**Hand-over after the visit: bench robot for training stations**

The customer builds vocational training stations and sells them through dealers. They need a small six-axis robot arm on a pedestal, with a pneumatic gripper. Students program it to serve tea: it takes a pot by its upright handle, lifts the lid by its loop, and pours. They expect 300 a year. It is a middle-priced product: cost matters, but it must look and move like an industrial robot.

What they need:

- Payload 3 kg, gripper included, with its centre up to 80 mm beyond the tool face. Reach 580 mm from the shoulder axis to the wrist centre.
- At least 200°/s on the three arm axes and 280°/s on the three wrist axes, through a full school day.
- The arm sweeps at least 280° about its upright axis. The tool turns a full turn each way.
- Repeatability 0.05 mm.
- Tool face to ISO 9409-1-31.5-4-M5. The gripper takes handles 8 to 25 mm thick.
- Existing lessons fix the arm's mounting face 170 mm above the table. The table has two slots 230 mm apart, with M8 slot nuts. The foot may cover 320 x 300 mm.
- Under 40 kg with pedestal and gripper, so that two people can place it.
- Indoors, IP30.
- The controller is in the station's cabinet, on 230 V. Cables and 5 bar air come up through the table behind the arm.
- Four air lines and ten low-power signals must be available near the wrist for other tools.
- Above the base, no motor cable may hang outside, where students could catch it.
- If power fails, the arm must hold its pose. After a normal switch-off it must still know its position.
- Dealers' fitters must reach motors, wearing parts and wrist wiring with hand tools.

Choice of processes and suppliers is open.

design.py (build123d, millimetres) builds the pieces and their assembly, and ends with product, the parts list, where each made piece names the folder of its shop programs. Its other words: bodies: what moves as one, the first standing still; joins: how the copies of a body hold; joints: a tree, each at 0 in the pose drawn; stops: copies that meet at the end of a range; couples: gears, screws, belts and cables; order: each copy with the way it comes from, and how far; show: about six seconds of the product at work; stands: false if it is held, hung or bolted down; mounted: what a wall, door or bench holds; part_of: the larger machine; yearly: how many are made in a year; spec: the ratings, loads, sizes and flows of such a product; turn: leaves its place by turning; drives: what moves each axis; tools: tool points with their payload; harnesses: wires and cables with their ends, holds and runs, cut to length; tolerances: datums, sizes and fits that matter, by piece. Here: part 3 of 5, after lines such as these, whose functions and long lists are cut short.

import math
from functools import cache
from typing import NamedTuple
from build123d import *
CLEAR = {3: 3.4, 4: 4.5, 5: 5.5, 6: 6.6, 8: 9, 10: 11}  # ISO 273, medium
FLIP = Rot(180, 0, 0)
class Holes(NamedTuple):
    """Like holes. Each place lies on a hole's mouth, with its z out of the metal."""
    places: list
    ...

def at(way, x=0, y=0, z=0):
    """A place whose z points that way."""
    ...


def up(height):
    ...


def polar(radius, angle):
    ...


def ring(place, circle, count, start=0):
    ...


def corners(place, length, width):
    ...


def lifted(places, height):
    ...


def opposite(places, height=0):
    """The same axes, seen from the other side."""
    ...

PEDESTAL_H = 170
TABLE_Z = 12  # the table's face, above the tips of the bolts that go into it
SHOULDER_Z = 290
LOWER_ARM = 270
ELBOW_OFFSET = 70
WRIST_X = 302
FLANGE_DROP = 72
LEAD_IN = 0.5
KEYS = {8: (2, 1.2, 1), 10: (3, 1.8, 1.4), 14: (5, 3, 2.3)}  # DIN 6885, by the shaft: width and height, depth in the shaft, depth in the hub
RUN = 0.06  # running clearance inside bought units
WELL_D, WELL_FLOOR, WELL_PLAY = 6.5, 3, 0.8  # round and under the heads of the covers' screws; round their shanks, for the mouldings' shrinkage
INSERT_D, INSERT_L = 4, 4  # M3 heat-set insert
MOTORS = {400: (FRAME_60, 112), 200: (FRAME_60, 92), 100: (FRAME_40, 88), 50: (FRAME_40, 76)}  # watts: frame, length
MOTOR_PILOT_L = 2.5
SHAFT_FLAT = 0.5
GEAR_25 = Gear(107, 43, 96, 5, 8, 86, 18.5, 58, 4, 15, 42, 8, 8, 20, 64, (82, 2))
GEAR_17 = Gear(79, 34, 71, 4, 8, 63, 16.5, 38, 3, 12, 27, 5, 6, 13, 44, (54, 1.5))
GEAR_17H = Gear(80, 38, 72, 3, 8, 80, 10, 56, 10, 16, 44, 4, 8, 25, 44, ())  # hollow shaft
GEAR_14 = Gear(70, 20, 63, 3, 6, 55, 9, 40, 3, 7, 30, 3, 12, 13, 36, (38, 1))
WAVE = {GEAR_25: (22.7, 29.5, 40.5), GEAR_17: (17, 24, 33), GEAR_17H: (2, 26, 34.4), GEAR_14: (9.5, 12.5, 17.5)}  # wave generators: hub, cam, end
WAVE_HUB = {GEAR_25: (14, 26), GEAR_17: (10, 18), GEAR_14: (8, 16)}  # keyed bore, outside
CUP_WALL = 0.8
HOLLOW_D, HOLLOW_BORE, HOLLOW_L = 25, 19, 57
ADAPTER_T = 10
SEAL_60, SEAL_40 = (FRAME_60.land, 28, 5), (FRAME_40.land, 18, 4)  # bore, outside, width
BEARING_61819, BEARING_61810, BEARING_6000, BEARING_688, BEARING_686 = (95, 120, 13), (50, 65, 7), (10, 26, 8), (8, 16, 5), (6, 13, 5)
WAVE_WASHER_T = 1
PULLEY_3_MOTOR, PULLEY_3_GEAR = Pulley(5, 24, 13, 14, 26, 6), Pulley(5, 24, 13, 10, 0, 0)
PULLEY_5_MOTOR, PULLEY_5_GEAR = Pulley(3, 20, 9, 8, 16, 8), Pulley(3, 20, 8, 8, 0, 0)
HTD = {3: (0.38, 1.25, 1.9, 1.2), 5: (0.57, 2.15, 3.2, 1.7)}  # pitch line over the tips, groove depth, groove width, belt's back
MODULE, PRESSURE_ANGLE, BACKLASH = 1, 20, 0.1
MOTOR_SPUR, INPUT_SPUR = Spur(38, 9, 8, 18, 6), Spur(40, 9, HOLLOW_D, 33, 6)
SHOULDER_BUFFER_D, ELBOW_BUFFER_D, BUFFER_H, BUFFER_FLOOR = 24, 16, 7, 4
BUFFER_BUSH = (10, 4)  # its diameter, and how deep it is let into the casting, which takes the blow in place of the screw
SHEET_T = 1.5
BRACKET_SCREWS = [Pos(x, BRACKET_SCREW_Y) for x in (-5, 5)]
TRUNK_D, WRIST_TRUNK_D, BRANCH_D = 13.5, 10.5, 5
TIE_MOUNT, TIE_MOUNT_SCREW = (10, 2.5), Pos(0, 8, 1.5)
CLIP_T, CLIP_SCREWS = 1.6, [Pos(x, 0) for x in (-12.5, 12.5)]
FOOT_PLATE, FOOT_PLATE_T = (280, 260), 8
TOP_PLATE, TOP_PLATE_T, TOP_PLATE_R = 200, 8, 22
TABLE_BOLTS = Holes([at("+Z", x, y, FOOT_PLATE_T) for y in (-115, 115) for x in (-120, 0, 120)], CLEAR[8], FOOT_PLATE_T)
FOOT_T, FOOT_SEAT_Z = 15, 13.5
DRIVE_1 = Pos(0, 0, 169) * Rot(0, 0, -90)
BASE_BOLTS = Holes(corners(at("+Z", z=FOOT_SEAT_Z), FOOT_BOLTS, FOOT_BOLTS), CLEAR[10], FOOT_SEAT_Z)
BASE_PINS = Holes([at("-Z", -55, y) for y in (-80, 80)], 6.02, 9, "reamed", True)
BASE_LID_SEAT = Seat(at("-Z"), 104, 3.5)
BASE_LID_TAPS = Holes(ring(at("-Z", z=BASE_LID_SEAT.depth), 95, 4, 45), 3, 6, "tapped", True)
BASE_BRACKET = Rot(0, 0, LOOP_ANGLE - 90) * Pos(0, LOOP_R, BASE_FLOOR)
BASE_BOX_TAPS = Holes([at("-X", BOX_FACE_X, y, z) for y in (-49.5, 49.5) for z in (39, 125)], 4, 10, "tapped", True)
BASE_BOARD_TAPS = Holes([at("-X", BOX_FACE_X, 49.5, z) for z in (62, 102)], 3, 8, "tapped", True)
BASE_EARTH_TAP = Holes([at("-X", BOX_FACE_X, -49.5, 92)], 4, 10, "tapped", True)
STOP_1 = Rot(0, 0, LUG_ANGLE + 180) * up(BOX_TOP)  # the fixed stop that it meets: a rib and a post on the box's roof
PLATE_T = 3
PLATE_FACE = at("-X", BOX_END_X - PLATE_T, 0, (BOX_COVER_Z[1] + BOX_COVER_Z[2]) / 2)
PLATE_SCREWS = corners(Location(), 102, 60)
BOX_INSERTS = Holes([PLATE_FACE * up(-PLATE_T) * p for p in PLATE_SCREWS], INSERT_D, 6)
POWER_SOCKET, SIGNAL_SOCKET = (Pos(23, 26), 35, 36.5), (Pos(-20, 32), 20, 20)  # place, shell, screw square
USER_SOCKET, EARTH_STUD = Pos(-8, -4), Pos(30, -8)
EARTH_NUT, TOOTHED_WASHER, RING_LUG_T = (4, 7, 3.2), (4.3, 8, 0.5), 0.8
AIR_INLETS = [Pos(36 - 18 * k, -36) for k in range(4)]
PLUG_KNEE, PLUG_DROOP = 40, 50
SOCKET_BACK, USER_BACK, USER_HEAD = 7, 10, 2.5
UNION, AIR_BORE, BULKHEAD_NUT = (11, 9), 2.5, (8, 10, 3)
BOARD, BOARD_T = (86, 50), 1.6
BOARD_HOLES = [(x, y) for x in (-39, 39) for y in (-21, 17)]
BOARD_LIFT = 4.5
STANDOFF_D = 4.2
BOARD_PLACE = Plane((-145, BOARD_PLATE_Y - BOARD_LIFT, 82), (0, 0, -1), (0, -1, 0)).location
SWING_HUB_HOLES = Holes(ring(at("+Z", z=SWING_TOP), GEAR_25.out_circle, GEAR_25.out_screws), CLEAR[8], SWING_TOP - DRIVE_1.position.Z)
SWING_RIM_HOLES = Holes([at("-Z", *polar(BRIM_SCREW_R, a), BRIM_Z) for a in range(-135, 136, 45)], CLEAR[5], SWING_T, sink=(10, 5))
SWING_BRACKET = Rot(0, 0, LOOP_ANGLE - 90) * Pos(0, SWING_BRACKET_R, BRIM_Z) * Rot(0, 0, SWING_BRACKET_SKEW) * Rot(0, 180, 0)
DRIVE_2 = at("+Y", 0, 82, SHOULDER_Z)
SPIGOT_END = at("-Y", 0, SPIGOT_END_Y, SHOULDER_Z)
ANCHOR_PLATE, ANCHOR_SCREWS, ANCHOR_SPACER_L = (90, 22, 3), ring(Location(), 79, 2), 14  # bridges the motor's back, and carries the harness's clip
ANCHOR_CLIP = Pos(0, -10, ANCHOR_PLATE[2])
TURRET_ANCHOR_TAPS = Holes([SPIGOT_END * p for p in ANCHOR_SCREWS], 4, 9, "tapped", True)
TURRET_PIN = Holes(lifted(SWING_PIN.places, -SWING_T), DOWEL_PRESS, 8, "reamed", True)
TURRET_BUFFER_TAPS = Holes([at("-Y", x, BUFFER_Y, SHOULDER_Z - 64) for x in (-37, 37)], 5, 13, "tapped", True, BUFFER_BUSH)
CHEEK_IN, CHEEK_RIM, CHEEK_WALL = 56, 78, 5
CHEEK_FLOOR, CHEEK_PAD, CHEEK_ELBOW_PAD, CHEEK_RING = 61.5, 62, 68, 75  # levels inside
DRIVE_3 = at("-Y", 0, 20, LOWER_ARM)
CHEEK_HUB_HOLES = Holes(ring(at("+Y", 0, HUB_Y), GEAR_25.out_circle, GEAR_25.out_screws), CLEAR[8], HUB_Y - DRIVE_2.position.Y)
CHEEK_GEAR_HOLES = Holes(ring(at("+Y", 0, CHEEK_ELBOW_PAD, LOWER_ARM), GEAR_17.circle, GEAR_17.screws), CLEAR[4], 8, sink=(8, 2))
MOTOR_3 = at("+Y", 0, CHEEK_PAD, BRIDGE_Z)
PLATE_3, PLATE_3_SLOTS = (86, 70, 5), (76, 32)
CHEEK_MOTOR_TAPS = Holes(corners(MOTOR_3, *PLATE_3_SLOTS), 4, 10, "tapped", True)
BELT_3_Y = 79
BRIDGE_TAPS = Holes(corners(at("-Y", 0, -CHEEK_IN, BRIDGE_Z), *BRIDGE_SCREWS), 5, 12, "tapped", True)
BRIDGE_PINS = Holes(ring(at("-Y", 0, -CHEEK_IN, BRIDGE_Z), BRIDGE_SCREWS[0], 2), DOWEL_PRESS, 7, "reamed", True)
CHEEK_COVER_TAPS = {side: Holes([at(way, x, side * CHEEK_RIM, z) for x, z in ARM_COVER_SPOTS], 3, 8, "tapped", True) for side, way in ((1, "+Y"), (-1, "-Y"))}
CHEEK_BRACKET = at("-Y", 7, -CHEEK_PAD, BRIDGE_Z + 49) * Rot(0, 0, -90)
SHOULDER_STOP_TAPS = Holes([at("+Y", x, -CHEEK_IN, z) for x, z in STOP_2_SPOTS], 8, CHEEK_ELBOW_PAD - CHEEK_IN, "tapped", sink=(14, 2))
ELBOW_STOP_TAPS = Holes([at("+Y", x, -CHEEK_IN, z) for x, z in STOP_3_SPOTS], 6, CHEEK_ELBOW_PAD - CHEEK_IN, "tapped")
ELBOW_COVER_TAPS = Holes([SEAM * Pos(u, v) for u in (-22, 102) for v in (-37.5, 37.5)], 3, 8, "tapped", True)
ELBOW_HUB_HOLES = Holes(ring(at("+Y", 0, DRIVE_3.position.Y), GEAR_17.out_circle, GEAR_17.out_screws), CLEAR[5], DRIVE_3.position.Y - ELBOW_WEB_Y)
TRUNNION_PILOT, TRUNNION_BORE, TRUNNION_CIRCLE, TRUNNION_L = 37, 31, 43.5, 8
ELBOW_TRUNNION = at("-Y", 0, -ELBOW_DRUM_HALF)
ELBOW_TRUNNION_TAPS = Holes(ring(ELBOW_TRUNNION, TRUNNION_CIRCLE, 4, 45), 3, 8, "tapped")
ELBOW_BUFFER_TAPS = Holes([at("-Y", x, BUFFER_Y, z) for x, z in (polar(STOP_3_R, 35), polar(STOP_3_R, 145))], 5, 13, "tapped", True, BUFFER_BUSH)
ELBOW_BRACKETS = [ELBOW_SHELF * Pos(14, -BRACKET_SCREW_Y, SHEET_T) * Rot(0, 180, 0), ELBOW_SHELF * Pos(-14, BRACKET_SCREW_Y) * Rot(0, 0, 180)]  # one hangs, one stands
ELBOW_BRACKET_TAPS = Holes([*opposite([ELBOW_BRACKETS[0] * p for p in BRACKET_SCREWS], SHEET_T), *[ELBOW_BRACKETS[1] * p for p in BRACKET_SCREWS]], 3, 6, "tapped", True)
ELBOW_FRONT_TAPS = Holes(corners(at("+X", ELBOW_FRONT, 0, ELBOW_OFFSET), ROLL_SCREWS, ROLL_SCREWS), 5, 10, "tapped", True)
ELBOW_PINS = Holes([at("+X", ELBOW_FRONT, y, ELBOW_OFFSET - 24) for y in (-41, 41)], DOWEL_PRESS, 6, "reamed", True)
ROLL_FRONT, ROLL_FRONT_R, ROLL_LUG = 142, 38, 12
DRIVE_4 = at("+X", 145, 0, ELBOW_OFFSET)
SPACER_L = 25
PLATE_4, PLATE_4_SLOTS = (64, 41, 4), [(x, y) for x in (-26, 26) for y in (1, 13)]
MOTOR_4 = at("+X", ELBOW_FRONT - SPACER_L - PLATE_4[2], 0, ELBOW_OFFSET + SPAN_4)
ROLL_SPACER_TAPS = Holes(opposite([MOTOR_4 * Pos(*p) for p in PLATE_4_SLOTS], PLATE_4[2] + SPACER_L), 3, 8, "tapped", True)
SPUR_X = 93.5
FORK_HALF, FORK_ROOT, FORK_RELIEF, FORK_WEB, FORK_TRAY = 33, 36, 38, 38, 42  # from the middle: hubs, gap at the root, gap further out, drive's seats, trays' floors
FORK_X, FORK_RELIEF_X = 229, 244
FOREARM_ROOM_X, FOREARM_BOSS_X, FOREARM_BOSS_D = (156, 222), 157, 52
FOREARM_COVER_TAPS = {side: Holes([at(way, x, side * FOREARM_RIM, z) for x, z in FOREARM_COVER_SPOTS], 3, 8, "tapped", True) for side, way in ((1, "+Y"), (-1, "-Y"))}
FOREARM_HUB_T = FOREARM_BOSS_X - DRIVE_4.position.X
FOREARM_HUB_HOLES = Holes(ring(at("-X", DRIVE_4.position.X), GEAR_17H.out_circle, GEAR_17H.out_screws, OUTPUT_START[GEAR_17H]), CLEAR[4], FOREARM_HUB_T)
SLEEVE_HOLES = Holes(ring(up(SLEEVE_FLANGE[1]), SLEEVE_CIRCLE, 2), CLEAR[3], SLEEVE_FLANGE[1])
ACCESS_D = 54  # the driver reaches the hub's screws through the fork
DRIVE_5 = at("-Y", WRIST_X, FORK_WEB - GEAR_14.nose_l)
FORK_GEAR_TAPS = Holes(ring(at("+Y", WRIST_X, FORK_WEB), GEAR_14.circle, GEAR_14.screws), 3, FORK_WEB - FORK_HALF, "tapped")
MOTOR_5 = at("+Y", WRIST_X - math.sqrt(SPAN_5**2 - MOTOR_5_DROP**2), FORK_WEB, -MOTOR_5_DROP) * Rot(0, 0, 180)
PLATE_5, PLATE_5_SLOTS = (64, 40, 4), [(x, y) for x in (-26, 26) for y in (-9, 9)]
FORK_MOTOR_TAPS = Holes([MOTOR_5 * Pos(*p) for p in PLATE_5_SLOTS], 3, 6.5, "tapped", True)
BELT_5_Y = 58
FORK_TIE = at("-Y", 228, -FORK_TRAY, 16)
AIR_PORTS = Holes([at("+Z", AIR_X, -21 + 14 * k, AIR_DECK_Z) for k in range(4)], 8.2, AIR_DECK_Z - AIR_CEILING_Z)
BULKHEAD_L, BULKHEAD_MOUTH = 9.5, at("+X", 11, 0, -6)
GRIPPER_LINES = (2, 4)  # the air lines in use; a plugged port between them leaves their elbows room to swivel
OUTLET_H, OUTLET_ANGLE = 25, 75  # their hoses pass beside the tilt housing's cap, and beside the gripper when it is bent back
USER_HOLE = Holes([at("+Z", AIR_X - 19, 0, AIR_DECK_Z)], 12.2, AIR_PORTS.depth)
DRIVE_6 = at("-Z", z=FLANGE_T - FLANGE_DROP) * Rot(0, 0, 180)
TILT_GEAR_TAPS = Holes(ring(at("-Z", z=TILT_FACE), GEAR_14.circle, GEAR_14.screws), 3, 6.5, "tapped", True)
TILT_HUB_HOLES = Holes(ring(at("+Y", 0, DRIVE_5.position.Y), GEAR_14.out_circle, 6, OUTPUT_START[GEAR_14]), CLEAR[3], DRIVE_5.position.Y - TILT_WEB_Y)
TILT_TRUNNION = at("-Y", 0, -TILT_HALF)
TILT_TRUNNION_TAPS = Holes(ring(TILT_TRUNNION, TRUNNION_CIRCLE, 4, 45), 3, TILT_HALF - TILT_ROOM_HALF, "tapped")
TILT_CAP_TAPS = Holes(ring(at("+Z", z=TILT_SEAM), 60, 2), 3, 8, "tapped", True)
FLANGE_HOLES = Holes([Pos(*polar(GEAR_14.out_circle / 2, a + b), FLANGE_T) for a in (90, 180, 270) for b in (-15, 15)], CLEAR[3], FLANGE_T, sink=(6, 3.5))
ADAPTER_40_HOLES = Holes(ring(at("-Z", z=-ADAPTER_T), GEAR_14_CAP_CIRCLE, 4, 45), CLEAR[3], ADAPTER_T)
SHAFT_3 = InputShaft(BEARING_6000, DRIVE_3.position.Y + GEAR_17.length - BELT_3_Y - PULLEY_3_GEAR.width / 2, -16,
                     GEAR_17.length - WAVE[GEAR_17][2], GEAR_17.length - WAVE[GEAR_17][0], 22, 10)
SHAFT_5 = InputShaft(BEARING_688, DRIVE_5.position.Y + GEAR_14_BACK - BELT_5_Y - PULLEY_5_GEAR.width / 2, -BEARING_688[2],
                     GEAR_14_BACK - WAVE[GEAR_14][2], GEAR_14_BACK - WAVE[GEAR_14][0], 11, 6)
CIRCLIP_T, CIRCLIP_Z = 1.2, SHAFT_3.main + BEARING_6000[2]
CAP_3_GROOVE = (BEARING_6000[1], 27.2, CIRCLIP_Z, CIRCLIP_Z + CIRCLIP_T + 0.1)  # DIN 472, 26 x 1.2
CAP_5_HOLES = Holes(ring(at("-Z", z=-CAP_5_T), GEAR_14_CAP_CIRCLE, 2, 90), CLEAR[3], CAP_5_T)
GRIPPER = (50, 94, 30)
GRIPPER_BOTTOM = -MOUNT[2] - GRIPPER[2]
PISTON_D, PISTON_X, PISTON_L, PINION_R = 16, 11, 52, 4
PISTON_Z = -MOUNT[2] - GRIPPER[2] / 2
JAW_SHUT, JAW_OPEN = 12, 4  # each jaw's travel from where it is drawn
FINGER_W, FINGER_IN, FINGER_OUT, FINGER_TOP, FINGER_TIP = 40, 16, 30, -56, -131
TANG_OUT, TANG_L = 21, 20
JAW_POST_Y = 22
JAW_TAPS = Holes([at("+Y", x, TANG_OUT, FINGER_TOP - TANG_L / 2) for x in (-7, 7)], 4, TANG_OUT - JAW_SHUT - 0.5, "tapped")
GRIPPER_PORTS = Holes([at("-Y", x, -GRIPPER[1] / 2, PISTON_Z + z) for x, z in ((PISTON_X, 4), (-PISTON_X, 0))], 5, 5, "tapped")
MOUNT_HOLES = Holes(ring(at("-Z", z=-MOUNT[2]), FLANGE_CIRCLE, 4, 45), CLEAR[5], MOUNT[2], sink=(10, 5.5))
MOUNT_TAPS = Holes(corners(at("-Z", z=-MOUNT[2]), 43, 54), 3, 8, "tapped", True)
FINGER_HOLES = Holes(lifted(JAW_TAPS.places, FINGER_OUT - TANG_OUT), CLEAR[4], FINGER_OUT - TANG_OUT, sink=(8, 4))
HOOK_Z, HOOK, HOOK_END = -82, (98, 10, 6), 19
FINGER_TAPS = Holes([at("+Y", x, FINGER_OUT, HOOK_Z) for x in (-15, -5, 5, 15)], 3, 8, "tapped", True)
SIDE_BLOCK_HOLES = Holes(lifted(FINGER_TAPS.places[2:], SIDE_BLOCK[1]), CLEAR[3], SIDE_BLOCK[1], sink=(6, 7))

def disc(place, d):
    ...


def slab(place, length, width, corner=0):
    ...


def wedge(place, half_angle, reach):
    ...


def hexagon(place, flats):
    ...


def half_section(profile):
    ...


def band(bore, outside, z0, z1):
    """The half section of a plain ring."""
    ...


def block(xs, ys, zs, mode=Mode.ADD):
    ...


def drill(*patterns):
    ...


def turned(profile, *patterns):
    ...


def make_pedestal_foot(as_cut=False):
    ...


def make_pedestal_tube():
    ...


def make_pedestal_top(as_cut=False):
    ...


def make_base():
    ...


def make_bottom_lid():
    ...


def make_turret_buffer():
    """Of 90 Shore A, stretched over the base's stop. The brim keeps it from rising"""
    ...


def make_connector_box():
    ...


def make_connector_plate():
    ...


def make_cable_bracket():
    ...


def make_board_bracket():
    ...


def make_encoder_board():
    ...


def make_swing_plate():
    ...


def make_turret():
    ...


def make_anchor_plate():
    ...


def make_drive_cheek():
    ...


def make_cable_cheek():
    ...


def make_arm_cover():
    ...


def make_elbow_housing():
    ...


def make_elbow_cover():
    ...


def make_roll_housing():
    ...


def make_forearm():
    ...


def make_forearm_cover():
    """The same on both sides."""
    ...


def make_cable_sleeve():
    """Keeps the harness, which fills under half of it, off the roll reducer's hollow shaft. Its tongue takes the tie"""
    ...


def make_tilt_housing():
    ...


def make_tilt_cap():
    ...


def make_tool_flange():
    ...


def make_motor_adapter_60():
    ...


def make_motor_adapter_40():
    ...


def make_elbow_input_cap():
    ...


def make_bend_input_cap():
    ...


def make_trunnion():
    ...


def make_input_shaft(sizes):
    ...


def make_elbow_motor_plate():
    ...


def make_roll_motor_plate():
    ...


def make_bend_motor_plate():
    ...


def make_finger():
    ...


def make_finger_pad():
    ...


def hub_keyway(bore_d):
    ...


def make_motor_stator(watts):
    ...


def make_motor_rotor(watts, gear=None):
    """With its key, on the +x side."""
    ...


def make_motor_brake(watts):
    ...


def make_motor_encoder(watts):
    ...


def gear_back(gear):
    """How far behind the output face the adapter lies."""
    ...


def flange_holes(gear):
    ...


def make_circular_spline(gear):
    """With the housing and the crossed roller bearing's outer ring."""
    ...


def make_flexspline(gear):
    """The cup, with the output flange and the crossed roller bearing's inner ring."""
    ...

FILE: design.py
@cache
def make_wave_generator(gear):
    """Cam, flexible bearing and Oldham hub are drawn as one"""
    (hub, cam, end), r = WAVE[gear], gear.cup_d / 2 - CUP_WALL - RUN / 2
    hole, boss = (d / 2 for d in WAVE_HUB.get(gear, (HOLLOW_BORE, HOLLOW_D)))
    with BuildPart() as wave:
        revolve(half_section([(hole, -hub), (boss, -hub), (boss, -cam), (r, -cam, LEAD_IN), (r, -end), (hole, -end)]), Axis.Z)
        if gear is GEAR_17H:
            revolve(band(HOLLOW_BORE, HOLLOW_D, -HOLLOW_L, -end), Axis.Z)
            block((boss - SHAFT_FLAT, boss + 1), (-boss, boss), (-HOLLOW_L, -gear.length - 2), Mode.SUBTRACT)  # for the gear's set screw
        else:
            hub_keyway(WAVE_HUB[gear][0])
    return wave.part


@cache
def make_oring(gear):
    inside, cord = gear.oring
    with BuildPart() as oring:
        Torus((inside + cord) / 2, cord / 2)
    return oring.part


def oring_seat(gear):
    return up(0.4 * gear.oring[1] - gear_back(gear))


# ---------------------------------------------------------------- bought pulleys, belts, gears, bearings and seals


def pulley_radius(pulley):
    return pulley.pitch * pulley.teeth / (2 * math.pi) - HTD[pulley.pitch][0]


def wheel_tap(wheel):
    """For the set screw in the hub of a pulley or spur gear. Over a key, it only keeps the wheel from sliding."""
    return Holes([at("+X", wheel.hub_d / 2, 0, -(wheel.width + wheel.hub_l) / 2)], 4 if wheel is PULLEY_3_MOTOR else 3, (wheel.hub_d - wheel.bore) / 2 + 1, "tapped")


@cache
def make_pulley(pulley):
    r, half, (_, depth, groove, _) = pulley_radius(pulley), pulley.width / 2, HTD[pulley.pitch]
    with BuildPart() as wheel:
        with BuildSketch():
            Circle(r)
            with PolarLocations(r, pulley.teeth):
                SlotOverall(2 * depth, groove, mode=Mode.SUBTRACT)
        extrude(amount=half, both=True)
        if pulley.hub_l:
            for z in (-half, half - 1):
                extrude(disc(up(z), 2 * r + 3.5), amount=1)
            extrude(disc(up(-half), pulley.hub_d), amount=-pulley.hub_l)
            drill(wheel_tap(pulley))
        Hole(pulley.bore / 2)
        hub_keyway(pulley.bore)
    return wheel.part


def spur_tooth(spur):
    """One involute tooth, on the +x side."""
    pitch_r = MODULE * spur.teeth / 2
    base_r = pitch_r * math.cos(math.radians(PRESSURE_ANGLE))
    involute = lambda r: math.sqrt((r / base_r) ** 2 - 1) - math.acos(base_r / r)
    half = (math.pi * MODULE - BACKLASH) / 4 / pitch_r + involute(pitch_r)
    flank = [polar(r, math.degrees(half - involute(r))) for r in (base_r, pitch_r, pitch_r + MODULE)]
    other = [(x, -y) for x, y in flank]
    with BuildSketch() as tooth:
        with BuildLine():
            ThreePointArc(*flank)
            ThreePointArc(*other)
            Line(flank[2], other[2])
            Polyline(flank[0], (base_r - MODULE, flank[0][1]), (base_r - MODULE, other[0][1]), other[0])
        make_face()
    return tooth.sketch


def make_spur(spur):
    tooth = spur_tooth(spur)
    with BuildPart() as wheel:
        with BuildSketch():
            Circle(MODULE * (spur.teeth / 2 - 1.25))
            with PolarLocations(0, spur.teeth):
                add(tooth)
        extrude(amount=spur.width / 2, both=True)
        extrude(disc(up(-spur.width / 2), spur.hub_d), amount=-spur.hub_l)
        Hole(spur.bore / 2)
        drill(wheel_tap(spur))
        if spur.bore in KEYS:
            hub_keyway(spur.bore)
    return wheel.part


def make_belt(pulley, span, width):
    """Round two like pulleys, at the origin and at x = span. Its teeth are drawn on the free runs only"""
    r, (_, depth, groove, back) = pulley_radius(pulley), HTD[pulley.pitch]
    count = int((span - 2 * math.sqrt(2 * r * depth) - 2 * groove) / pulley.pitch)
    with BuildPart() as belt:
        with BuildSketch():
            with Locations((span / 2, 0)):
                SlotCenterToCenter(span, 2 * (r + back))
                SlotCenterToCenter(span, 2 * r, mode=Mode.SUBTRACT)
                with GridLocations(pulley.pitch, 2 * r - depth / 2, count, 2):
                    Circle(0.45 * groove)
        extrude(amount=width / 2, both=True)
    return belt.part


def raceway(size, gap):
    bore_d, outside, width = size
    r = bore_d / 2 + 0.16 * (outside - bore_d) + gap
    return [(r, 0), (r, 0.3 * width), (r - 0.1 * width, width / 2), (r, 0.7 * width), (r, width)]


@cache
def make_inner_ring(size):
    return turned([(size[0] / 2, size[2]), (size[0] / 2, 0), *raceway(size, 0)])


@cache
def make_outer_ring(size):
    return turned([(size[1] / 2, size[2], 0.3), (size[1] / 2, 0, 0.3), *raceway(size, RUN / 2)])


@cache
def make_ring(bore_d, outside, width):
    """A washer, spacer or standoff."""
    with BuildPart() as plain:
        revolve(band(bore_d, outside, 0, width), Axis.Z)
    return plain.part


@cache
def make_buffer(d):
    """Polyurethane on a steel bush, which the screw clamps in its counterbore. Both are drawn as one"""
    r, deep = (BUFFER_BUSH[0] - RUN) / 2, BUFFER_BUSH[1]
    return turned([(2.6, -deep), (r, -deep, 0.3), (r, 0), (d / 2, 0), (d / 2, BUFFER_H, 1), (r, BUFFER_H), (r, BUFFER_FLOOR), (2.6, BUFFER_FLOOR)])


@cache
def make_key(length, width):
    with BuildPart() as key:
        extrude(slab(Location(), length, width, width / 2), amount=width)
    return key.part


def make_circlip():
    """As it sits in its groove."""
    outside = CAP_3_GROOVE[1]
    with BuildPart() as clip:
        with BuildSketch():
            Circle(outside / 2)
            with Locations((0.6, 0)):
                Circle(outside / 2 - 2.2, mode=Mode.SUBTRACT)
            with Locations(*[polar(outside / 2 - 2.4, angle) for angle in (-25, 25)]):
                Circle(2)
                Circle(1, mode=Mode.SUBTRACT)
            add(wedge(Location(), 17, outside), mode=Mode.SUBTRACT)
        extrude(amount=CIRCLIP_T)
    return clip.part


def make_access_plug():
    """Its two soft ribs take up the scatter of the cored hole."""
    r, wall = ACCESS_D / 2, FORK_X - FOREARM_ROOM_X[1]
    ribs = [point for z in (-4.5, -2) for point in ((r - 1, z - 1.5), (r + 0.8, z), (r - 1, z))]
    return turned([(0, 0), (r - 3.5, 0), (r - 3.5, -wall), (r - 1, -wall), *ribs, (r - 1, 0), (r + 1, 0), (r + 1, 1.2), (0, 1.2)])


def make_cable_clip():
    """A lined clip with two ears. The cable runs along y."""
    r = TRUNK_D / 2
    with BuildPart() as clip:
        extrude(slab(Location(), 2 * CLIP_SCREWS[1].position.X + 8, 8), amount=CLIP_T)
        extrude(disc(at("+Y", z=r + 1), TRUNK_D + 1.8), amount=4, both=True)
        extrude(disc(at("+Y", z=r + 1), TRUNK_D), amount=4, both=True, mode=Mode.SUBTRACT)
        drill(Holes(lifted(CLIP_SCREWS, CLIP_T), CLEAR[3], CLIP_T))
    return clip.part


def make_tie_mount():
    """A bridge for a cable tie, with an ear for its screw. The cable runs along x."""
    (size, high), ear = TIE_MOUNT, TIE_MOUNT_SCREW.position
    with BuildPart() as mount:
        extrude(slab(Location(), size, size, 1), amount=0.6)
        extrude(slab(Pos(0, ear.Y), size - 2, 7, 1), amount=ear.Z)
        extrude(slab(Location(), size - 2, 3), amount=high)
        for x in (-3, 3):
            block((x - 1, x + 1), (0, ear.Y - 2), (0, ear.Z))
        block((-1.75, 1.75), (-2, 2), (0.6, high - 0.8), Mode.SUBTRACT)
        drill(Holes([TIE_MOUNT_SCREW], CLEAR[3], ear.Z))
    return mount.part


# ---------------------------------------------------------------- bought fasteners

HEADS = {"ISO4762": {3: (5.5, 3, 2.5), 4: (7, 4, 3), 5: (8.5, 5, 4), 6: (10, 6, 5), 8: (13, 8, 6), 10: (16, 10, 8)},
         "ISO7380": {3: (5.7, 1.65, 2), 4: (7.6, 2.2, 2.5), 5: (9.5, 2.75, 3)},
         "ISO4026": {3: (3, 0, 1.5), 4: (4, 0, 2), 5: (5, 0, 2.5)}}  # across, high, key


@cache
def make_screw(name):
    standard, size = name.split(" M")
    d, length = map(int, size.split("x"))
    across, high, key = HEADS[standard][d]
    head = {"ISO4762": [(across / 2, 0), (across / 2, high, high / 10)], "ISO4026": [],
            "ISO7380": [(across / 2, 0), (across / 2, 0.2 * high), (0.42 * across, 0.6 * high), (0.26 * across, high)]}[standard]
    with BuildPart() as screw:
        revolve(half_section([(0, -length), (d / 2, -length, min(0.12 * d, 0.6)), (d / 2, 0), *head, (0, high)]), Axis.Z)
        extrude(hexagon(up(high), key), amount=-(0.55 * high or 0.5 * d), mode=Mode.SUBTRACT)
    return screw.part


@cache
def make_nut(d, flats, high):
    with BuildPart() as nut:
        extrude(hexagon(Location(), flats), amount=high)
        Hole(d / 2)
    return nut.part


@cache
def make_dowel(d, length):
    return turned([(0, 0), (d / 2, 0, LEAD_IN), (d / 2, length, LEAD_IN), (0, length)])


@cache
def make_insert():
    with BuildPart() as insert:
        revolve(band(3, INSERT_D, -INSERT_L, 0), Axis.Z)
    return insert.part


# ---------------------------------------------------------------- bought connectors and air fittings


def make_socket(shell, square):
    """A round flange socket, with the plate's face at z = 0. Shell, insulator and contacts are drawn as one"""
    with BuildPart() as socket:
        extrude(slab(Location(), square + 7, square + 7, 3), amount=2)
        extrude(disc(up(-SOCKET_BACK), shell), amount=SOCKET_BACK + 16)
        extrude(disc(up(16), shell - 3), amount=-9, mode=Mode.SUBTRACT)
        block((shell / 2 - 1, shell / 2 + 1), (-1, 1), (2, 16))  # key
        drill(Holes(corners(up(2), square, square), CLEAR[3], 2))
    return socket.part


def plug_outlet(shell):
    return up(PLUG_KNEE) * Rot(PLUG_DROOP, 0, 0) * up(shell)


def make_plug(shell):
    """A round plug with an angled back shell, on its socket."""
    with BuildPart() as plug:
        revolve(half_section([(0, 16), (shell / 2, 16), (shell / 2, 6), (shell / 2 + 3, 6, 1), (shell / 2 + 3, 24, 1), (0.42 * shell, 24), (0.42 * shell, PLUG_KNEE), (0, PLUG_KNEE)]), Axis.Z)
        with Locations(up(PLUG_KNEE)):
            Sphere(0.45 * shell)
        extrude(disc(plug_outlet(shell), 0.76 * shell), amount=-shell)
        extrude(hexagon(plug_outlet(shell) * up(-2), 0.82 * shell), amount=-7)
        block((shell / 2 - 1, shell / 2 + 1), (-1, 1), (6, 16), Mode.SUBTRACT)
    return plug.part


@cache
def make_user_socket():
    with BuildPart() as socket:
        extrude(hexagon(Location(), 14), amount=USER_HEAD)
        extrude(disc(Location(), 12), amount=-USER_BACK)
        extrude(disc(up(USER_HEAD), 8), amount=-8, mode=Mode.SUBTRACT)
    return socket.part


def make_forearm_socket():
    """Goes in from inside with its wires on, and takes its nut outside. The wall's inner face is z = 0."""
    with BuildPart() as socket:
        extrude(hexagon(Location(), 14), amount=-USER_HEAD)
        extrude(disc(Location(), 12), amount=USER_BACK)
        extrude(disc(up(USER_BACK), 8), amount=-8, mode=Mode.SUBTRACT)
    return socket.part


@cache
def make_bulkhead_union():
    with BuildPart() as union:
        extrude(hexagon(Location(), 10), amount=UNION[1])
        extrude(disc(Location(), 8), amount=-UNION[0])
        Hole(AIR_BORE / 2)
    return union.part


@cache
def make_bulkhead_elbow():
    """Push-in mouth inside the forearm, M5 port outside. The wall's inner face is z = 0."""
    with BuildPart() as elbow:
        extrude(disc(Location(), 8), amount=BULKHEAD_L)
        extrude(slab(Location(), 11, 11, 2), amount=-11)
        extrude(disc(BULKHEAD_MOUTH, 8), amount=-9)
        drill(Holes([up(BULKHEAD_L)], 5, 5), Holes([up(BULKHEAD_L)], AIR_BORE, BULKHEAD_L + 7.5), Holes([BULKHEAD_MOUTH], AIR_BORE - 0.2, 11))
    return elbow.part


def elbow_mouth(height):
    return at("+X", 11, 0, height)


@cache
def make_air_elbow(height):
    with BuildPart() as elbow:
        extrude(disc(Location(), 5), amount=-3.5)
        extrude(hexagon(Location(), 8), amount=height - 4.5)
        extrude(disc(up(height - 4.5), 9), amount=9)
        extrude(disc(elbow_mouth(height), 8), amount=-11)
        drill(Holes([at("-Z", z=-3.5)], AIR_BORE, height + 5), Holes([elbow_mouth(height)], AIR_BORE - 0.2, 11))
    return elbow.part


# ---------------------------------------------------------------- bought gripper: two racked pistons and a pinion, jaws on a rail


def make_gripper_body():
    with BuildPart() as body:
        extrude(slab(at("+Y", 0, 0, PISTON_Z), GRIPPER[0], GRIPPER[2], 2), amount=GRIPPER[1] / 2, both=True)
        rail = (-GRIPPER[1] / 2 + 2, GRIPPER[1] / 2 - 2)
        block((-3, 3), rail, (GRIPPER_BOTTOM - 4, GRIPPER_BOTTOM))
        block((-6, 6), rail, (GRIPPER_BOTTOM - 7, GRIPPER_BOTTOM - 4))
        for side in (1, -1):
            extrude(disc(at("+Y", side * PISTON_X, 0, PISTON_Z), PISTON_D), amount=(PISTON_L + JAW_SHUT + JAW_OPEN) / 2, both=True, mode=Mode.SUBTRACT)
            post = (side * (JAW_POST_Y - 3 - JAW_SHUT), side * (JAW_POST_Y + 3 + JAW_OPEN))
            block((side * PISTON_X - 2.2, side * PISTON_X + 2.2), post, (GRIPPER_BOTTOM, PISTON_Z), Mode.SUBTRACT)
            block((side * (GRIPPER[0] / 2 - 1), side * GRIPPER[0] / 2), (-GRIPPER[1], GRIPPER[1]), (PISTON_Z - 2, PISTON_Z + 2), Mode.SUBTRACT)  # switch groove
        extrude(disc(up(PISTON_Z), 2 * PINION_R + RUN), amount=11, both=True, mode=Mode.SUBTRACT)
        drill(Holes(lifted(MOUNT_TAPS.places, GRIPPER[2]), CLEAR[3], GRIPPER[2], sink=(6, 1.5)), GRIPPER_PORTS, Holes(GRIPPER_PORTS.places, AIR_BORE, 14))
    return body.part


@cache
def make_gripper_jaw():
    """The jaw on the +y side, with its piston."""
    middle = (JAW_SHUT - JAW_OPEN) / 2
    with BuildPart() as jaw:
        extrude(disc(at("+Y", PISTON_X, middle, PISTON_Z), PISTON_D - RUN), amount=PISTON_L / 2, both=True)
        block((0, PINION_R + RUN), (middle - 14, middle + 14), (PISTON_Z - 9, PISTON_Z + 9), Mode.SUBTRACT)  # rack
        block((PISTON_X - 2, PISTON_X + 2), (JAW_POST_Y - 2.5, JAW_POST_Y + 2.5), (GRIPPER_BOTTOM - 2, PISTON_Z))
        block((-15, 15), (JAW_SHUT + 0.5, FINGER_OUT + 4), (FINGER_TOP, GRIPPER_BOTTOM - 1))
        block((-15, 15), (JAW_SHUT + 0.5, TANG_OUT), (FINGER_TOP - TANG_L + 0.5, FINGER_TOP))
        block((-3 - RUN, 3 + RUN), (0, 50), (GRIPPER_BOTTOM - 5, GRIPPER_BOTTOM), Mode.SUBTRACT)
        block((-6 - RUN, 6 + RUN), (0, 50), (GRIPPER_BOTTOM - 7 - RUN, GRIPPER_BOTTOM - 4 + RUN), Mode.SUBTRACT)
        drill(JAW_TAPS)
    return jaw.part


def make_gripper_pinion():
    with BuildPart() as pinion:
        Cylinder(PINION_R, 21.9)
    return pinion.part


# ---------------------------------------------------------------- where the links stand: arm upright, forearm level, tool down

TABLE = up(TABLE_Z)
BASE = TABLE * up(PEDESTAL_H)
ARM = BASE * up(SHOULDER_Z)
ELBOW = ARM * up(LOWER_ARM)
FOREARM = ELBOW * up(ELBOW_OFFSET)
WRIST = FOREARM * Pos(WRIST_X, 0, 0)
TOOL = WRIST * up(-FLANGE_DROP)
NEAR = TOOL * Rot(0, 0, 180)
PLATE = BASE * PLATE_FACE
UNIT = {1: BASE * DRIVE_1, 2: BASE * DRIVE_2, 3: ARM * DRIVE_3, 4: ELBOW * DRIVE_4, 5: FOREARM * DRIVE_5, 6: WRIST * DRIVE_6}
GEAR = {1: GEAR_25, 2: GEAR_25, 3: GEAR_17, 4: GEAR_17H, 5: GEAR_14, 6: GEAR_14}
WATTS = {1: 400, 2: 400, 3: 200, 4: 100, 5: 50, 6: 50}
INPUT = {n: UNIT[n] * up(-gear_back(GEAR[n])) for n in UNIT}
MOTOR = {**{n: INPUT[n] * up(-ADAPTER_T) for n in (1, 2, 6)}, 3: ARM * MOTOR_3, 4: ELBOW * MOTOR_4, 5: FOREARM * MOTOR_5}
PULLEYS = {"Motor pulley 3": (PULLEY_3_MOTOR, MOTOR[3] * up(BELT_3_Y - CHEEK_PAD), "rotor 3"),
           "Input pulley 3": (PULLEY_3_GEAR, UNIT[3] * up(DRIVE_3.position.Y - BELT_3_Y), "input 3"),
           "Motor pulley 5": (PULLEY_5_MOTOR, MOTOR[5] * up(BELT_5_Y - FORK_WEB), "rotor 5"),
           "Input pulley 5": (PULLEY_5_GEAR, UNIT[5] * up(DRIVE_5.position.Y - BELT_5_Y), "input 5")}
SPURS = {"Motor gear 4": (MOTOR_SPUR, MOTOR[4] * up(SPUR_X - MOTOR_4.position.X), "rotor 4"),
         "Input gear 4": (INPUT_SPUR, UNIT[4] * up(SPUR_X - DRIVE_4.position.X) * FLIP, "input 4")}
WHEELS = {**PULLEYS, **SPURS}
ADAPTER_6 = INPUT[6] * Rot(0, 0, 45)
SHOULDER_BEARING = BASE * SPIGOT_END * up(-BEARING_61819[2])
ELBOW_BEARING, WRIST_BEARING = ELBOW * ELBOW_TRUNNION * up(1), WRIST * TILT_TRUNNION * up(1)
SHAFTS = {3: SHAFT_3, 5: SHAFT_5}
MAIN_BEARING = {n: INPUT[n] * up(shaft.main) for n, shaft in SHAFTS.items()}
TIP_BEARINGS = [INPUT[n] * up(shaft.tip) for n, shaft in SHAFTS.items()]
BRACKETS = [BASE * BASE_BRACKET, BASE * SWING_BRACKET, ARM * CHEEK_BRACKET, *[ELBOW * place for place in ELBOW_BRACKETS]]
ANCHOR = BASE * SPIGOT_END * up(ANCHOR_SPACER_L)
CLIP = ANCHOR * ANCHOR_CLIP
FOREARM_SOCKET = FOREARM * USER_HOLE.places[0] * up(-USER_HOLE.depth)
SLEEVE = FOREARM * at("+X", FOREARM_BOSS_X)
AIR_BULKHEADS = [FOREARM * place for place in lifted(AIR_PORTS.places, -AIR_PORTS.depth)]
USED_BULKHEADS = [AIR_BULKHEADS[line - 1] for line in GRIPPER_LINES]
SPARE_BULKHEADS = [place for line, place in enumerate(AIR_BULKHEADS, 1) if line not in GRIPPER_LINES]
AIR_OUTLETS = [place * up(BULKHEAD_L) * Rot(0, 0, OUTLET_ANGLE) for place in USED_BULKHEADS]
AIR_AT_GRIPPER = [TOOL * place * Rot(0, 0, turn) for place, turn in zip(GRIPPER_PORTS.places, (5, -15))]
HOOK_PLACE = TOOL * at("-Y", 0, -FINGER_OUT, HOOK_Z)
STUD_ROOT = PLATE * EARTH_STUD * up(-PLATE_T) * FLIP
STUD_LUGS = STUD_ROOT * up(TOOTHED_WASHER[2] + EARTH_NUT[2])


def on(link, places, lift=0):
    """Places on a link, lifted along their own axes by what a screw's head clamps."""
    return [link * place * up(lift) for place in (places.places if isinstance(places, Holes) else places)]


def motor_screws(n):
    frame = MOTORS[WATTS[n]][0]
    return on(MOTOR[n], opposite(ring(up(-frame.flange), frame.circle, frame.screws, 45)))


def set_screw(place, wheel, length):
    """Its tip bears on the shaft's key, or on the hollow shaft's flat."""
    width, sunk, _ = KEYS.get(wheel.bore, (0, SHAFT_FLAT, 0))
    return on(place, wheel_tap(wheel), (wheel.bore - wheel.hub_d) / 2 + width - sunk + length)


def plain_ring(kind, size, body, place):
    return f"{kind} " + " x ".join(f"{v:g}" for v in size), size, body, [place]


WASHERS = {  # name: standard, (bore, outside, thickness), body, places
    "Foot washer": ("ISO7089 M10", (10.5, 20, 2), "base", on(BASE, BASE_BOLTS)),
    "Stud washer": ("toothed washer DIN 6798 A 4.3", TOOTHED_WASHER, "base", [STUD_ROOT, STUD_LUGS * up(2 * RING_LUG_T)]),
    "Earth washer": ("toothed washer DIN 6798 A 4.3", TOOTHED_WASHER, "base", on(BASE, BASE_EARTH_TAP, RING_LUG_T)),
    **{f"Shaft end washer {n}": plain_ring("shaft end washer", size, f"rotor {n}", UNIT[n] * up(-WAVE[GEAR[n]][0])) for n, size in ((1, (5.3, 18, 1.5)), (2, (5.3, 18, 1.5)), (6, (3.2, 12, 1)))},
    **{f"Shaft end washer {n}": plain_ring("shaft end washer", size, f"input {n}", INPUT[n] * at("-Z", z=SHAFTS[n].pulley)) for n, size in ((3, (4.3, 16, 1.5)), (5, (3.2, 12, 1)))},
    **{f"{name} spacer {n}": plain_ring("ground bearing spacer", (shaft.bearing[0] + 0.1, outside, z1 - z0), f"input {n}", INPUT[n] * up(z0))
       for (n, shaft), pulley, outside in zip(SHAFTS.items(), (PULLEY_3_GEAR, PULLEY_5_GEAR), (13, 10))
       for name, z0, z1 in (("Pulley", shaft.pulley + pulley.width, shaft.main), ("Wave", shaft.main + shaft.bearing[2], shaft.wave))},
    "Tension washer 3": ("ISO7089 M4", (4.3, 9, 0.8), "lower arm", on(ARM, CHEEK_MOTOR_TAPS, PLATE_3[2])),
    "Backlash washer": ("ISO7089 M3", (3.2, 7, 0.5), "elbow", on(ELBOW, ROLL_SPACER_TAPS, SPACER_L + PLATE_4[2])),
    "Tension washer 5": ("ISO7089 M3", (3.2, 7, 0.5), "forearm", on(FOREARM, FORK_MOTOR_TAPS, PLATE_5[2])),
}


def over(washer):
    return lifted(WASHERS[washer][3], WASHERS[washer][1][2])


SCREWS = {  # name: standard, body, places. On motors 1 and 2 the thread lock also seals the holes, which lie inside the O-ring
    "Table bolt": ("ISO4762 M8x20", "base", on(TABLE, TABLE_BOLTS)),
    "Foot bolt": ("ISO4762 M10x35", "base", over("Foot washer")),
    "Bottom lid screw": ("ISO7380 M3x6", "base", on(BASE, BASE_LID_TAPS, SHEET_T)),
    "Box screw": ("ISO4762 M4x12", "base", on(BASE, BASE_BOX_TAPS, WELL_FLOOR)),
    "Plate screw": ("ISO7380 M3x8", "base", on(PLATE, PLATE_SCREWS)),
    "Socket screw": ("ISO7380 M3x6", "base", [p for place, _, square in (POWER_SOCKET, SIGNAL_SOCKET) for p in on(PLATE, corners(place, square, square), 2)]),
    "Earth stud": ("ISO4762 M4x16", "base", [PLATE * EARTH_STUD]),
    "Earth screw": ("ISO4762 M4x10", "base", over("Earth washer")),
    "Board bracket screw": ("ISO4762 M3x8", "base", on(BASE, BASE_BOARD_TAPS, SHEET_T)),
    "Board screw": ("ISO7380 M3x6", "base", [BASE * BOARD_PLACE * Pos(x, y, BOARD_T) for x, y in BOARD_HOLES]),
    **{f"Bracket screw {k + 1}": ("ISO7380 M3x6", body, on(BRACKETS[k], BRACKET_SCREWS, SHEET_T)) for k, body in enumerate(("base", "turret", "lower arm"))},
    "Bracket screw 4": ("ISO7380 M3x6", "elbow", on(ELBOW, ELBOW_BRACKET_TAPS, SHEET_T)),
    "Motor screw 1 with thread lock": ("ISO4762 M5x16", "base", motor_screws(1)),
    "Shaft end screw 1 with thread lock": ("ISO4762 M5x12", "rotor 1", over("Shaft end washer 1")),
    "Reducer screw 1": ("ISO4762 M5x45", "base", on(UNIT[1], flange_holes(GEAR_25))),
    "Output screw 1": ("ISO4762 M8x20", "turret", on(BASE, SWING_HUB_HOLES)),
    "Turret screw": ("ISO4762 M5x12", "turret", on(BASE, SWING_RIM_HOLES, -SWING_RIM_HOLES.sink[1])),
    "Buffer screw 2 with thread lock": ("ISO7380 M5x16", "turret", on(BASE, TURRET_BUFFER_TAPS, BUFFER_FLOOR)),
    "Motor screw 2 with thread lock": ("ISO4762 M5x16", "turret", motor_screws(2)),
    "Shaft end screw 2 with thread lock": ("ISO4762 M5x12", "rotor 2", over("Shaft end washer 2")),
    "Reducer screw 2": ("ISO4762 M5x45", "turret", on(UNIT[2], flange_holes(GEAR_25))),
    "Anchor screw": ("ISO7380 M4x25", "turret", on(ANCHOR, ANCHOR_SCREWS, ANCHOR_PLATE[2])),
    "Clip screw": ("ISO7380 M3x5", "turret", on(CLIP, CLIP_SCREWS, CLIP_T)),
    "Output screw 2": ("ISO4762 M8x20", "lower arm", on(ARM, CHEEK_HUB_HOLES)),
    "Reducer screw 3": ("ISO4762 M4x20", "lower arm", on(ARM, CHEEK_GEAR_HOLES, -CHEEK_GEAR_HOLES.sink[1])),
    "Motor screw 3": ("ISO4762 M5x12", "lower arm", motor_screws(3)),
    "Tension screw 3": ("ISO4762 M4x12", "lower arm", over("Tension washer 3")),
    "Bridge screw": ("ISO4762 M5x16", "lower arm", on(ARM, BRIDGE_TAPS, CHEEK_PAD - CHEEK_IN)),
    "Shoulder stop pin with thread lock": ("ISO4762 M8x10", "lower arm", on(ARM, SHOULDER_STOP_TAPS, -SHOULDER_STOP_TAPS.sink[1])),
    "Stop pin with thread lock": ("ISO4762 M6x10", "lower arm", on(ARM, ELBOW_STOP_TAPS)),
    "Belt cover screw": ("ISO7380 M3x10", "lower arm", on(ARM, CHEEK_COVER_TAPS[1], WELL_FLOOR)),
    "Cable cover screw": ("ISO7380 M3x10", "lower arm", on(ARM, CHEEK_COVER_TAPS[-1], WELL_FLOOR)),
    "Shaft end screw 3 with thread lock": ("ISO7380 M4x10", "input 3", over("Shaft end washer 3")),

    "Output screw 3": ("ISO4762 M5x16", "elbow", on(ELBOW, opposite(ELBOW_HUB_HOLES.places, -ELBOW_HUB_HOLES.depth))),
    "Elbow trunnion screw": ("ISO7380 M3x16", "elbow", on(ELBOW, ELBOW_TRUNNION_TAPS, TRUNNION_L)),
    "Buffer screw 3 with thread lock": ("ISO7380 M5x16", "elbow", on(ELBOW, ELBOW_BUFFER_TAPS, BUFFER_FLOOR)),
    "Reducer screw 4": ("ISO4762 M3x35", "elbow", on(UNIT[4], opposite(flange_holes(GEAR_17H).places, -flange_holes(GEAR_17H).depth))),
    "Motor screw 4": ("ISO4762 M4x10", "elbow", motor_screws(4)),
    "Backlash screw": ("ISO4762 M3x35", "elbow", over("Backlash washer")),
    "Roll housing screw": ("ISO4762 M5x20", "elbow", on(ELBOW, ELBOW_FRONT_TAPS, ROLL_LUG)),
    "Elbow cover screw": ("ISO7380 M3x10", "elbow", on(ELBOW, ELBOW_COVER_TAPS, WELL_FLOOR)),
    "Output screw 4": ("ISO4762 M4x20", "forearm", on(FOREARM, opposite(FOREARM_HUB_HOLES.places, -FOREARM_HUB_T))),
    "Sleeve screw": ("ISO7380 M3x10", "forearm", on(SLEEVE, SLEEVE_HOLES)),
    "Tie mount screw": ("ISO7380 M3x6", "forearm", [FOREARM * FORK_TIE * TIE_MOUNT_SCREW]),
    "Reducer screw 5": ("ISO4762 M3x16", "forearm", on(FOREARM, FORK_GEAR_TAPS, flange_holes(GEAR_14).depth)),
    "Input cap screw": ("ISO4762 M3x10", "forearm", on(INPUT[5], CAP_5_HOLES)),
    "Shaft end screw 5 with thread lock": ("ISO7380 M3x8", "input 5", over("Shaft end washer 5")),
    "Motor screw 5": ("ISO4762 M4x10", "forearm", motor_screws(5)),
    "Tension screw 5": ("ISO4762 M3x10", "forearm", over("Tension washer 5")),
    "Port plug with thread lock": ("ISO4026 M5x5", "forearm", lifted(SPARE_BULKHEADS, BULKHEAD_L)),
    "Forearm belt cover screw": ("ISO7380 M3x10", "forearm", on(FOREARM, FOREARM_COVER_TAPS[1], WELL_FLOOR)),
    "Forearm cable cover screw": ("ISO7380 M3x10", "forearm", on(FOREARM, FOREARM_COVER_TAPS[-1], WELL_FLOOR)),
    "Output screw 5": ("ISO4762 M3x10", "tilt", on(WRIST, opposite(TILT_HUB_HOLES.places, -TILT_HUB_HOLES.depth))),
    "Wrist trunnion screw": ("ISO7380 M3x16", "tilt", on(WRIST, TILT_TRUNNION_TAPS, TRUNNION_L)),
    "Motor screw 6": ("ISO4762 M4x12", "tilt", motor_screws(6)),
    "Shaft end screw 6 with thread lock": ("ISO7380 M3x8", "rotor 6", over("Shaft end washer 6")),
    "Adapter screw": ("ISO4762 M3x16", "tilt", on(ADAPTER_6, ADAPTER_40_HOLES)),
    "Reducer screw 6": ("ISO4762 M3x16", "tilt", on(WRIST, TILT_GEAR_TAPS, flange_holes(GEAR_14).depth)),
    "Tilt cap screw": ("ISO7380 M3x10", "tilt", on(WRIST, TILT_CAP_TAPS, WELL_FLOOR)),
    "Output screw 6": ("ISO4762 M3x10", "flange", on(UNIT[6], FLANGE_HOLES, -FLANGE_HOLES.sink[1])),
    "Mount screw": ("ISO4762 M5x16", "flange", on(TOOL, MOUNT_HOLES, -MOUNT_HOLES.sink[1])),
    "Gripper screw": ("ISO4762 M3x35", "flange", on(TOOL, MOUNT_TAPS, GRIPPER[2] - 1.5)),
    "Far finger screw": ("ISO4762 M4x12", "far jaw", on(TOOL, FINGER_HOLES, -FINGER_HOLES.sink[1])),
    "Near finger screw": ("ISO4762 M4x12", "near jaw", on(NEAR, FINGER_HOLES, -FINGER_HOLES.sink[1])),
    "Side block screw": ("ISO4762 M3x25", "far jaw", on(TOOL, SIDE_BLOCK_HOLES, -SIDE_BLOCK_HOLES.sink[1])),
    "Hook screw": ("ISO4762 M3x12", "near jaw", on(NEAR, FINGER_TAPS, HOOK[2])),
    **{f"{name} screw with thread lock": (f"ISO4026 M{wheel_tap(wheel).d}x4", body, set_screw(place, wheel, 4)) for name, (wheel, place, body) in WHEELS.items() if wheel.hub_l},
}


def screws(name):
    return [place * make_screw(SCREWS[name][0]) for place in SCREWS[name][2]]


def washers(name):
    return [place * make_ring(*WASHERS[name][1]) for place in WASHERS[name][3]]


def keys(n):
    return [INPUT[n] * seat.place * up(-seat.depth) * make_key(seat.length, seat.width) for seat in SHAFTS[n].keyways]


def wheel_at(name):
    wheel, place, _ = WHEELS[name]
    return place * (make_spur(wheel) if name in SPURS else make_pulley(wheel))


if __name__ == "__main__":
    bracket, adapter, trunnion, finger, pad = make_cable_bracket(), make_motor_adapter_60(), make_trunnion(), make_finger(), make_finger_pad()
    arm_cover, forearm_cover = make_arm_cover(), make_forearm_cover()
    assembly = Compound(children=[
        BASE * make_base(),  # Base-1
        TABLE * make_pedestal_foot(),  # Pedestal foot-1
        TABLE * up(FOOT_PLATE_T) * make_pedestal_tube(),  # Pedestal tube-1
        BASE * make_pedestal_top(),  # Pedestal top-1
        *[p * make_dowel(6, 16) for p in on(BASE, BASE_PINS, -8)],  # Foot dowel
        *[p * make_nut(10, 16, 8.4) for p in on(BASE, opposite(BASE_BOLTS.places, -FOOT_SEAT_Z - TOP_PLATE_T))],  # Foot nut
        BASE * up(BASE_LID_SEAT.depth - SHEET_T) * make_bottom_lid(),  # Bottom lid-1
        BASE * make_connector_box(),  # Connector box-1
        *[p * make_insert() for p in on(BASE, BOX_INSERTS)],  # Box insert
        PLATE * make_connector_plate(),  # Connector plate-1
        PLATE * POWER_SOCKET[0] * make_socket(*POWER_SOCKET[1:]),  # Power socket-1
        PLATE * SIGNAL_SOCKET[0] * make_socket(*SIGNAL_SOCKET[1:]),  # Signal socket-1
        PLATE * POWER_SOCKET[0] * make_plug(POWER_SOCKET[1]),  # Power plug-1
        PLATE * SIGNAL_SOCKET[0] * make_plug(SIGNAL_SOCKET[1]),  # Signal plug-1
        PLATE * USER_SOCKET * make_user_socket(),  # User socket-1
        *[p * make_nut(12, 15, 3) for p in (PLATE * USER_SOCKET * up(-PLATE_T) * FLIP, *on(FOREARM, USER_HOLE))],  # User socket nut
        *[p * make_nut(*EARTH_NUT) for p in over("Stud washer")],  # Earth nut
        *[p * make_bulkhead_union() for p in on(PLATE, AIR_INLETS)],  # Air union
        *[p * make_nut(*BULKHEAD_NUT) for p in on(PLATE, opposite(AIR_INLETS, -PLATE_T))],  # Union nut
        BASE * make_board_bracket(),  # Board bracket-1
        *[BASE * BOARD_PLACE * Pos(x, y, -BOARD_LIFT - SHEET_T) * make_ring(3, STANDOFF_D, BOARD_LIFT + SHEET_T) for x, y in BOARD_HOLES],  # Board standoff
        BASE * BOARD_PLACE * make_encoder_board(),  # Encoder board-1
        *[p * bracket for p in BRACKETS],  # Cable bracket
        CLIP * make_cable_clip(),  # Cable clip-1
        FOREARM * FORK_TIE * make_tie_mount(),  # Tie mount-1
        ANCHOR * make_anchor_plate(),  # Anchor plate-1
        *[p * make_ring(4.3, 8, ANCHOR_SPACER_L) for p in on(BASE, TURRET_ANCHOR_TAPS)],  # Anchor spacer
        BASE * make_swing_plate(),  # Swing plate-1
        BASE * make_turret(),  # Turret-1
        *[p * make_dowel(5, 12) for p in on(BASE, TURRET_PIN, -7)],  # Turret dowel
        BASE * STOP_1 * make_turret_buffer(),  # Turret buffer-1
        *[p * make_buffer(SHOULDER_BUFFER_D) for p in on(BASE, TURRET_BUFFER_TAPS)],  # Shoulder buffer
        *[p * make_buffer(ELBOW_BUFFER_D) for p in on(ELBOW, ELBOW_BUFFER_TAPS)],  # Buffer
        ARM * make_drive_cheek(),  # Drive cheek-1
        ARM * make_cable_cheek(),  # Cable cheek-1
        *[p * make_dowel(5, 12) for p in on(ARM, BRIDGE_PINS, -6.5)],  # Bridge dowel
        ARM * at("+Y", 0, CHEEK_RIM) * arm_cover,  # Arm cover-1
        ARM * at("-Y", 0, -CHEEK_RIM) * arm_cover,  # Arm cover-2
        SHOULDER_BEARING * make_inner_ring(BEARING_61819),  # Shoulder bearing inner-1
        SHOULDER_BEARING * make_outer_ring(BEARING_61819),  # Shoulder bearing outer-1
        SHOULDER_BEARING * up(BEARING_61819[2]) * make_ring(111, 119.5, WAVE_WASHER_T),  # Shoulder wave washer-1
        ELBOW * ELBOW_TRUNNION * trunnion,  # Trunnion-1
        WRIST * TILT_TRUNNION * trunnion,  # Trunnion-2
        *[p * make_inner_ring(BEARING_61810) for p in (ELBOW_BEARING, WRIST_BEARING)],  # Support bearing inner
        *[p * make_outer_ring(BEARING_61810) for p in (ELBOW_BEARING, WRIST_BEARING)],  # Support bearing outer
        ELBOW_BEARING * up(BEARING_61810[2]) * make_ring(58, 64.5, WAVE_WASHER_T),  # Elbow wave washer-1
        ELBOW * make_elbow_housing(),  # Elbow housing-1
        ELBOW * make_elbow_cover(),  # Elbow cover-1
        ELBOW * make_roll_housing(),  # Roll housing-1
        *[p * make_dowel(5, 12) for p in on(ELBOW, ELBOW_PINS, -5.5)],  # Roll dowel
        FOREARM * make_forearm(),  # Forearm-1
        *[p * forearm_cover for p in (FOREARM, FOREARM * FLIP)],  # Forearm cover
        SLEEVE * make_cable_sleeve(),  # Cable sleeve-1
        FOREARM * at("+X", FORK_X) * make_access_plug(),  # Access plug-1
        FOREARM_SOCKET * make_forearm_socket(),  # Forearm socket-1
        *[p * make_bulkhead_elbow() for p in AIR_BULKHEADS],  # Bulkhead elbow
        *[p * make_nut(*BULKHEAD_NUT) for p in on(FOREARM, AIR_PORTS)],  # Bulkhead nut
        *[p * make_air_elbow(OUTLET_H) for p in AIR_OUTLETS],  # Outlet fitting
        WRIST * make_tilt_housing(),  # Tilt housing-1
        WRIST * make_tilt_cap(),  # Tilt cap-1
        UNIT[6] * make_tool_flange(),  # Tool flange-1
        MOTOR[1] * make_motor_stator(WATTS[1]),  # Motor 1 stator-1
        MOTOR[1] * make_motor_rotor(WATTS[1], GEAR[1]),  # Motor 1 rotor-1
        MOTOR[1] * make_motor_brake(WATTS[1]),  # Motor 1 brake-1
        MOTOR[1] * make_motor_encoder(WATTS[1]),  # Motor 1 encoder-1
        UNIT[1] * make_circular_spline(GEAR[1]),  # Circular spline 1-1
        UNIT[1] * make_flexspline(GEAR[1]),  # Flexspline 1-1
        UNIT[1] * make_wave_generator(GEAR[1]),  # Wave generator 1-1
        MOTOR[2] * make_motor_stator(WATTS[2]),  # Motor 2 stator-1
        MOTOR[2] * make_motor_rotor(WATTS[2], GEAR[2]),  # Motor 2 rotor-1
        MOTOR[2] * make_motor_brake(WATTS[2]),  # Motor 2 brake-1
        MOTOR[2] * make_motor_encoder(WATTS[2]),  # Motor 2 encoder-1
        UNIT[2] * make_circular_spline(GEAR[2]),  # Circular spline 2-1
        UNIT[2] * make_flexspline(GEAR[2]),  # Flexspline 2-1
        UNIT[2] * make_wave_generator(GEAR[2]),  # Wave generator 2-1
        MOTOR[3] * make_motor_stator(WATTS[3]),  # Motor 3 stator-1
        MOTOR[3] * make_motor_rotor(WATTS[3]),  # Motor 3 rotor-1
        MOTOR[3] * make_motor_brake(WATTS[3]),  # Motor 3 brake-1
        MOTOR[3] * make_motor_encoder(WATTS[3]),  # Motor 3 encoder-1
        UNIT[3] * make_circular_spline(GEAR[3]),  # Circular spline 3-1
        UNIT[3] * make_flexspline(GEAR[3]),  # Flexspline 3-1
        UNIT[3] * make_wave_generator(GEAR[3]),  # Wave generator 3-1
        MOTOR[4] * make_motor_stator(WATTS[4]),  # Motor 4 stator-1
        MOTOR[4] * make_motor_rotor(WATTS[4]),  # Motor 4 rotor-1
        MOTOR[4] * make_motor_brake(WATTS[4]),  # Motor 4 brake-1
        MOTOR[4] * make_motor_encoder(WATTS[4]),  # Motor 4 encoder-1
        UNIT[4] * make_circular_spline(GEAR[4]),  # Circular spline 4-1
        UNIT[4] * make_flexspline(GEAR[4]),  # Flexspline 4-1
        UNIT[4] * make_wave_generator(GEAR[4]),  # Wave generator 4-1
        MOTOR[5] * make_motor_stator(WATTS[5]),  # Motor 5 stator-1
        MOTOR[5] * make_motor_rotor(WATTS[5]),  # Motor 5 rotor-1
        MOTOR[5] * make_motor_brake(WATTS[5]),  # Motor 5 brake-1
        MOTOR[5] * make_motor_encoder(WATTS[5]),  # Motor 5 encoder-1
        UNIT[5] * make_circular_spline(GEAR[5]),  # Circular spline 5-1
        UNIT[5] * make_flexspline(GEAR[5]),  # Flexspline 5-1
        UNIT[5] * make_wave_generator(GEAR[5]),  # Wave generator 5-1
        MOTOR[6] * make_motor_stator(WATTS[6]),  # Motor 6 stator-1
        MOTOR[6] * make_motor_rotor(WATTS[6], GEAR[6]),  # Motor 6 rotor-1
        MOTOR[6] * make_motor_brake(WATTS[6]),  # Motor 6 brake-1
        MOTOR[6] * make_motor_encoder(WATTS[6]),  # Motor 6 encoder-1
        UNIT[6] * make_circular_spline(GEAR[6]),  # Circular spline 6-1
        UNIT[6] * make_flexspline(GEAR[6]),  # Flexspline 6-1
        UNIT[6] * make_wave_generator(GEAR[6]),  # Wave generator 6-1
        *[INPUT[n] * adapter for n in (1, 2)],  # Motor adapter 60
        ADAPTER_6 * make_motor_adapter_40(),  # Motor adapter 40-1
        *[MOTOR[n] * up(MOTOR_PILOT_L + 0.5) * make_ring(*SEAL_60) for n in (1, 2)],  # Shaft seal 17
        MOTOR[6] * up(MOTOR_PILOT_L + 0.5) * make_ring(*SEAL_40),  # Shaft seal 10-1
        *[UNIT[n] * oring_seat(GEAR_25) * make_oring(GEAR_25) for n in (1, 2)],  # O-ring 82
        UNIT[3] * oring_seat(GEAR_17) * make_oring(GEAR_17),  # O-ring 54-1
        *[UNIT[n] * oring_seat(GEAR_14) * make_oring(GEAR_14) for n in (5, 6)],  # O-ring 38
        INPUT[3] * make_elbow_input_cap(),  # Elbow input cap-1
        INPUT[3] * make_input_shaft(SHAFT_3),  # Elbow input shaft-1
        *keys(3),  # Elbow input key
        MAIN_BEARING[3] * make_inner_ring(BEARING_6000),  # Elbow input bearing inner-1
        MAIN_BEARING[3] * make_outer_ring(BEARING_6000),  # Elbow input bearing outer-1
        INPUT[3] * up(CIRCLIP_Z) * make_circlip(),  # Circlip-1
        INPUT[5] * make_bend_input_cap(),  # Bend input cap-1
        INPUT[5] * make_input_shaft(SHAFT_5),  # Bend input shaft-1
        *keys(5),  # Bend input key
        MAIN_BEARING[5] * make_inner_ring(BEARING_688),  # Bend input bearing inner-1
        MAIN_BEARING[5] * make_outer_ring(BEARING_688),  # Bend input bearing outer-1
        *[p * make_inner_ring(BEARING_686) for p in TIP_BEARINGS],  # Tip bearing inner
        *[p * make_outer_ring(BEARING_686) for p in TIP_BEARINGS],  # Tip bearing outer
        MOTOR[3] * make_elbow_motor_plate(),  # Elbow motor plate-1
        MOTOR[4] * make_roll_motor_plate(),  # Roll motor plate-1
        MOTOR[5] * make_bend_motor_plate(),  # Bend motor plate-1
        *[p * make_ring(3.2, 8, SPACER_L) for p in on(ELBOW, ROLL_SPACER_TAPS)],  # Motor spacer
        wheel_at("Motor pulley 3"),  # Motor pulley 3-1
        wheel_at("Input pulley 3"),  # Input pulley 3-1
        wheel_at("Motor pulley 5"),  # Motor pulley 5-1
        wheel_at("Input pulley 5"),  # Input pulley 5-1
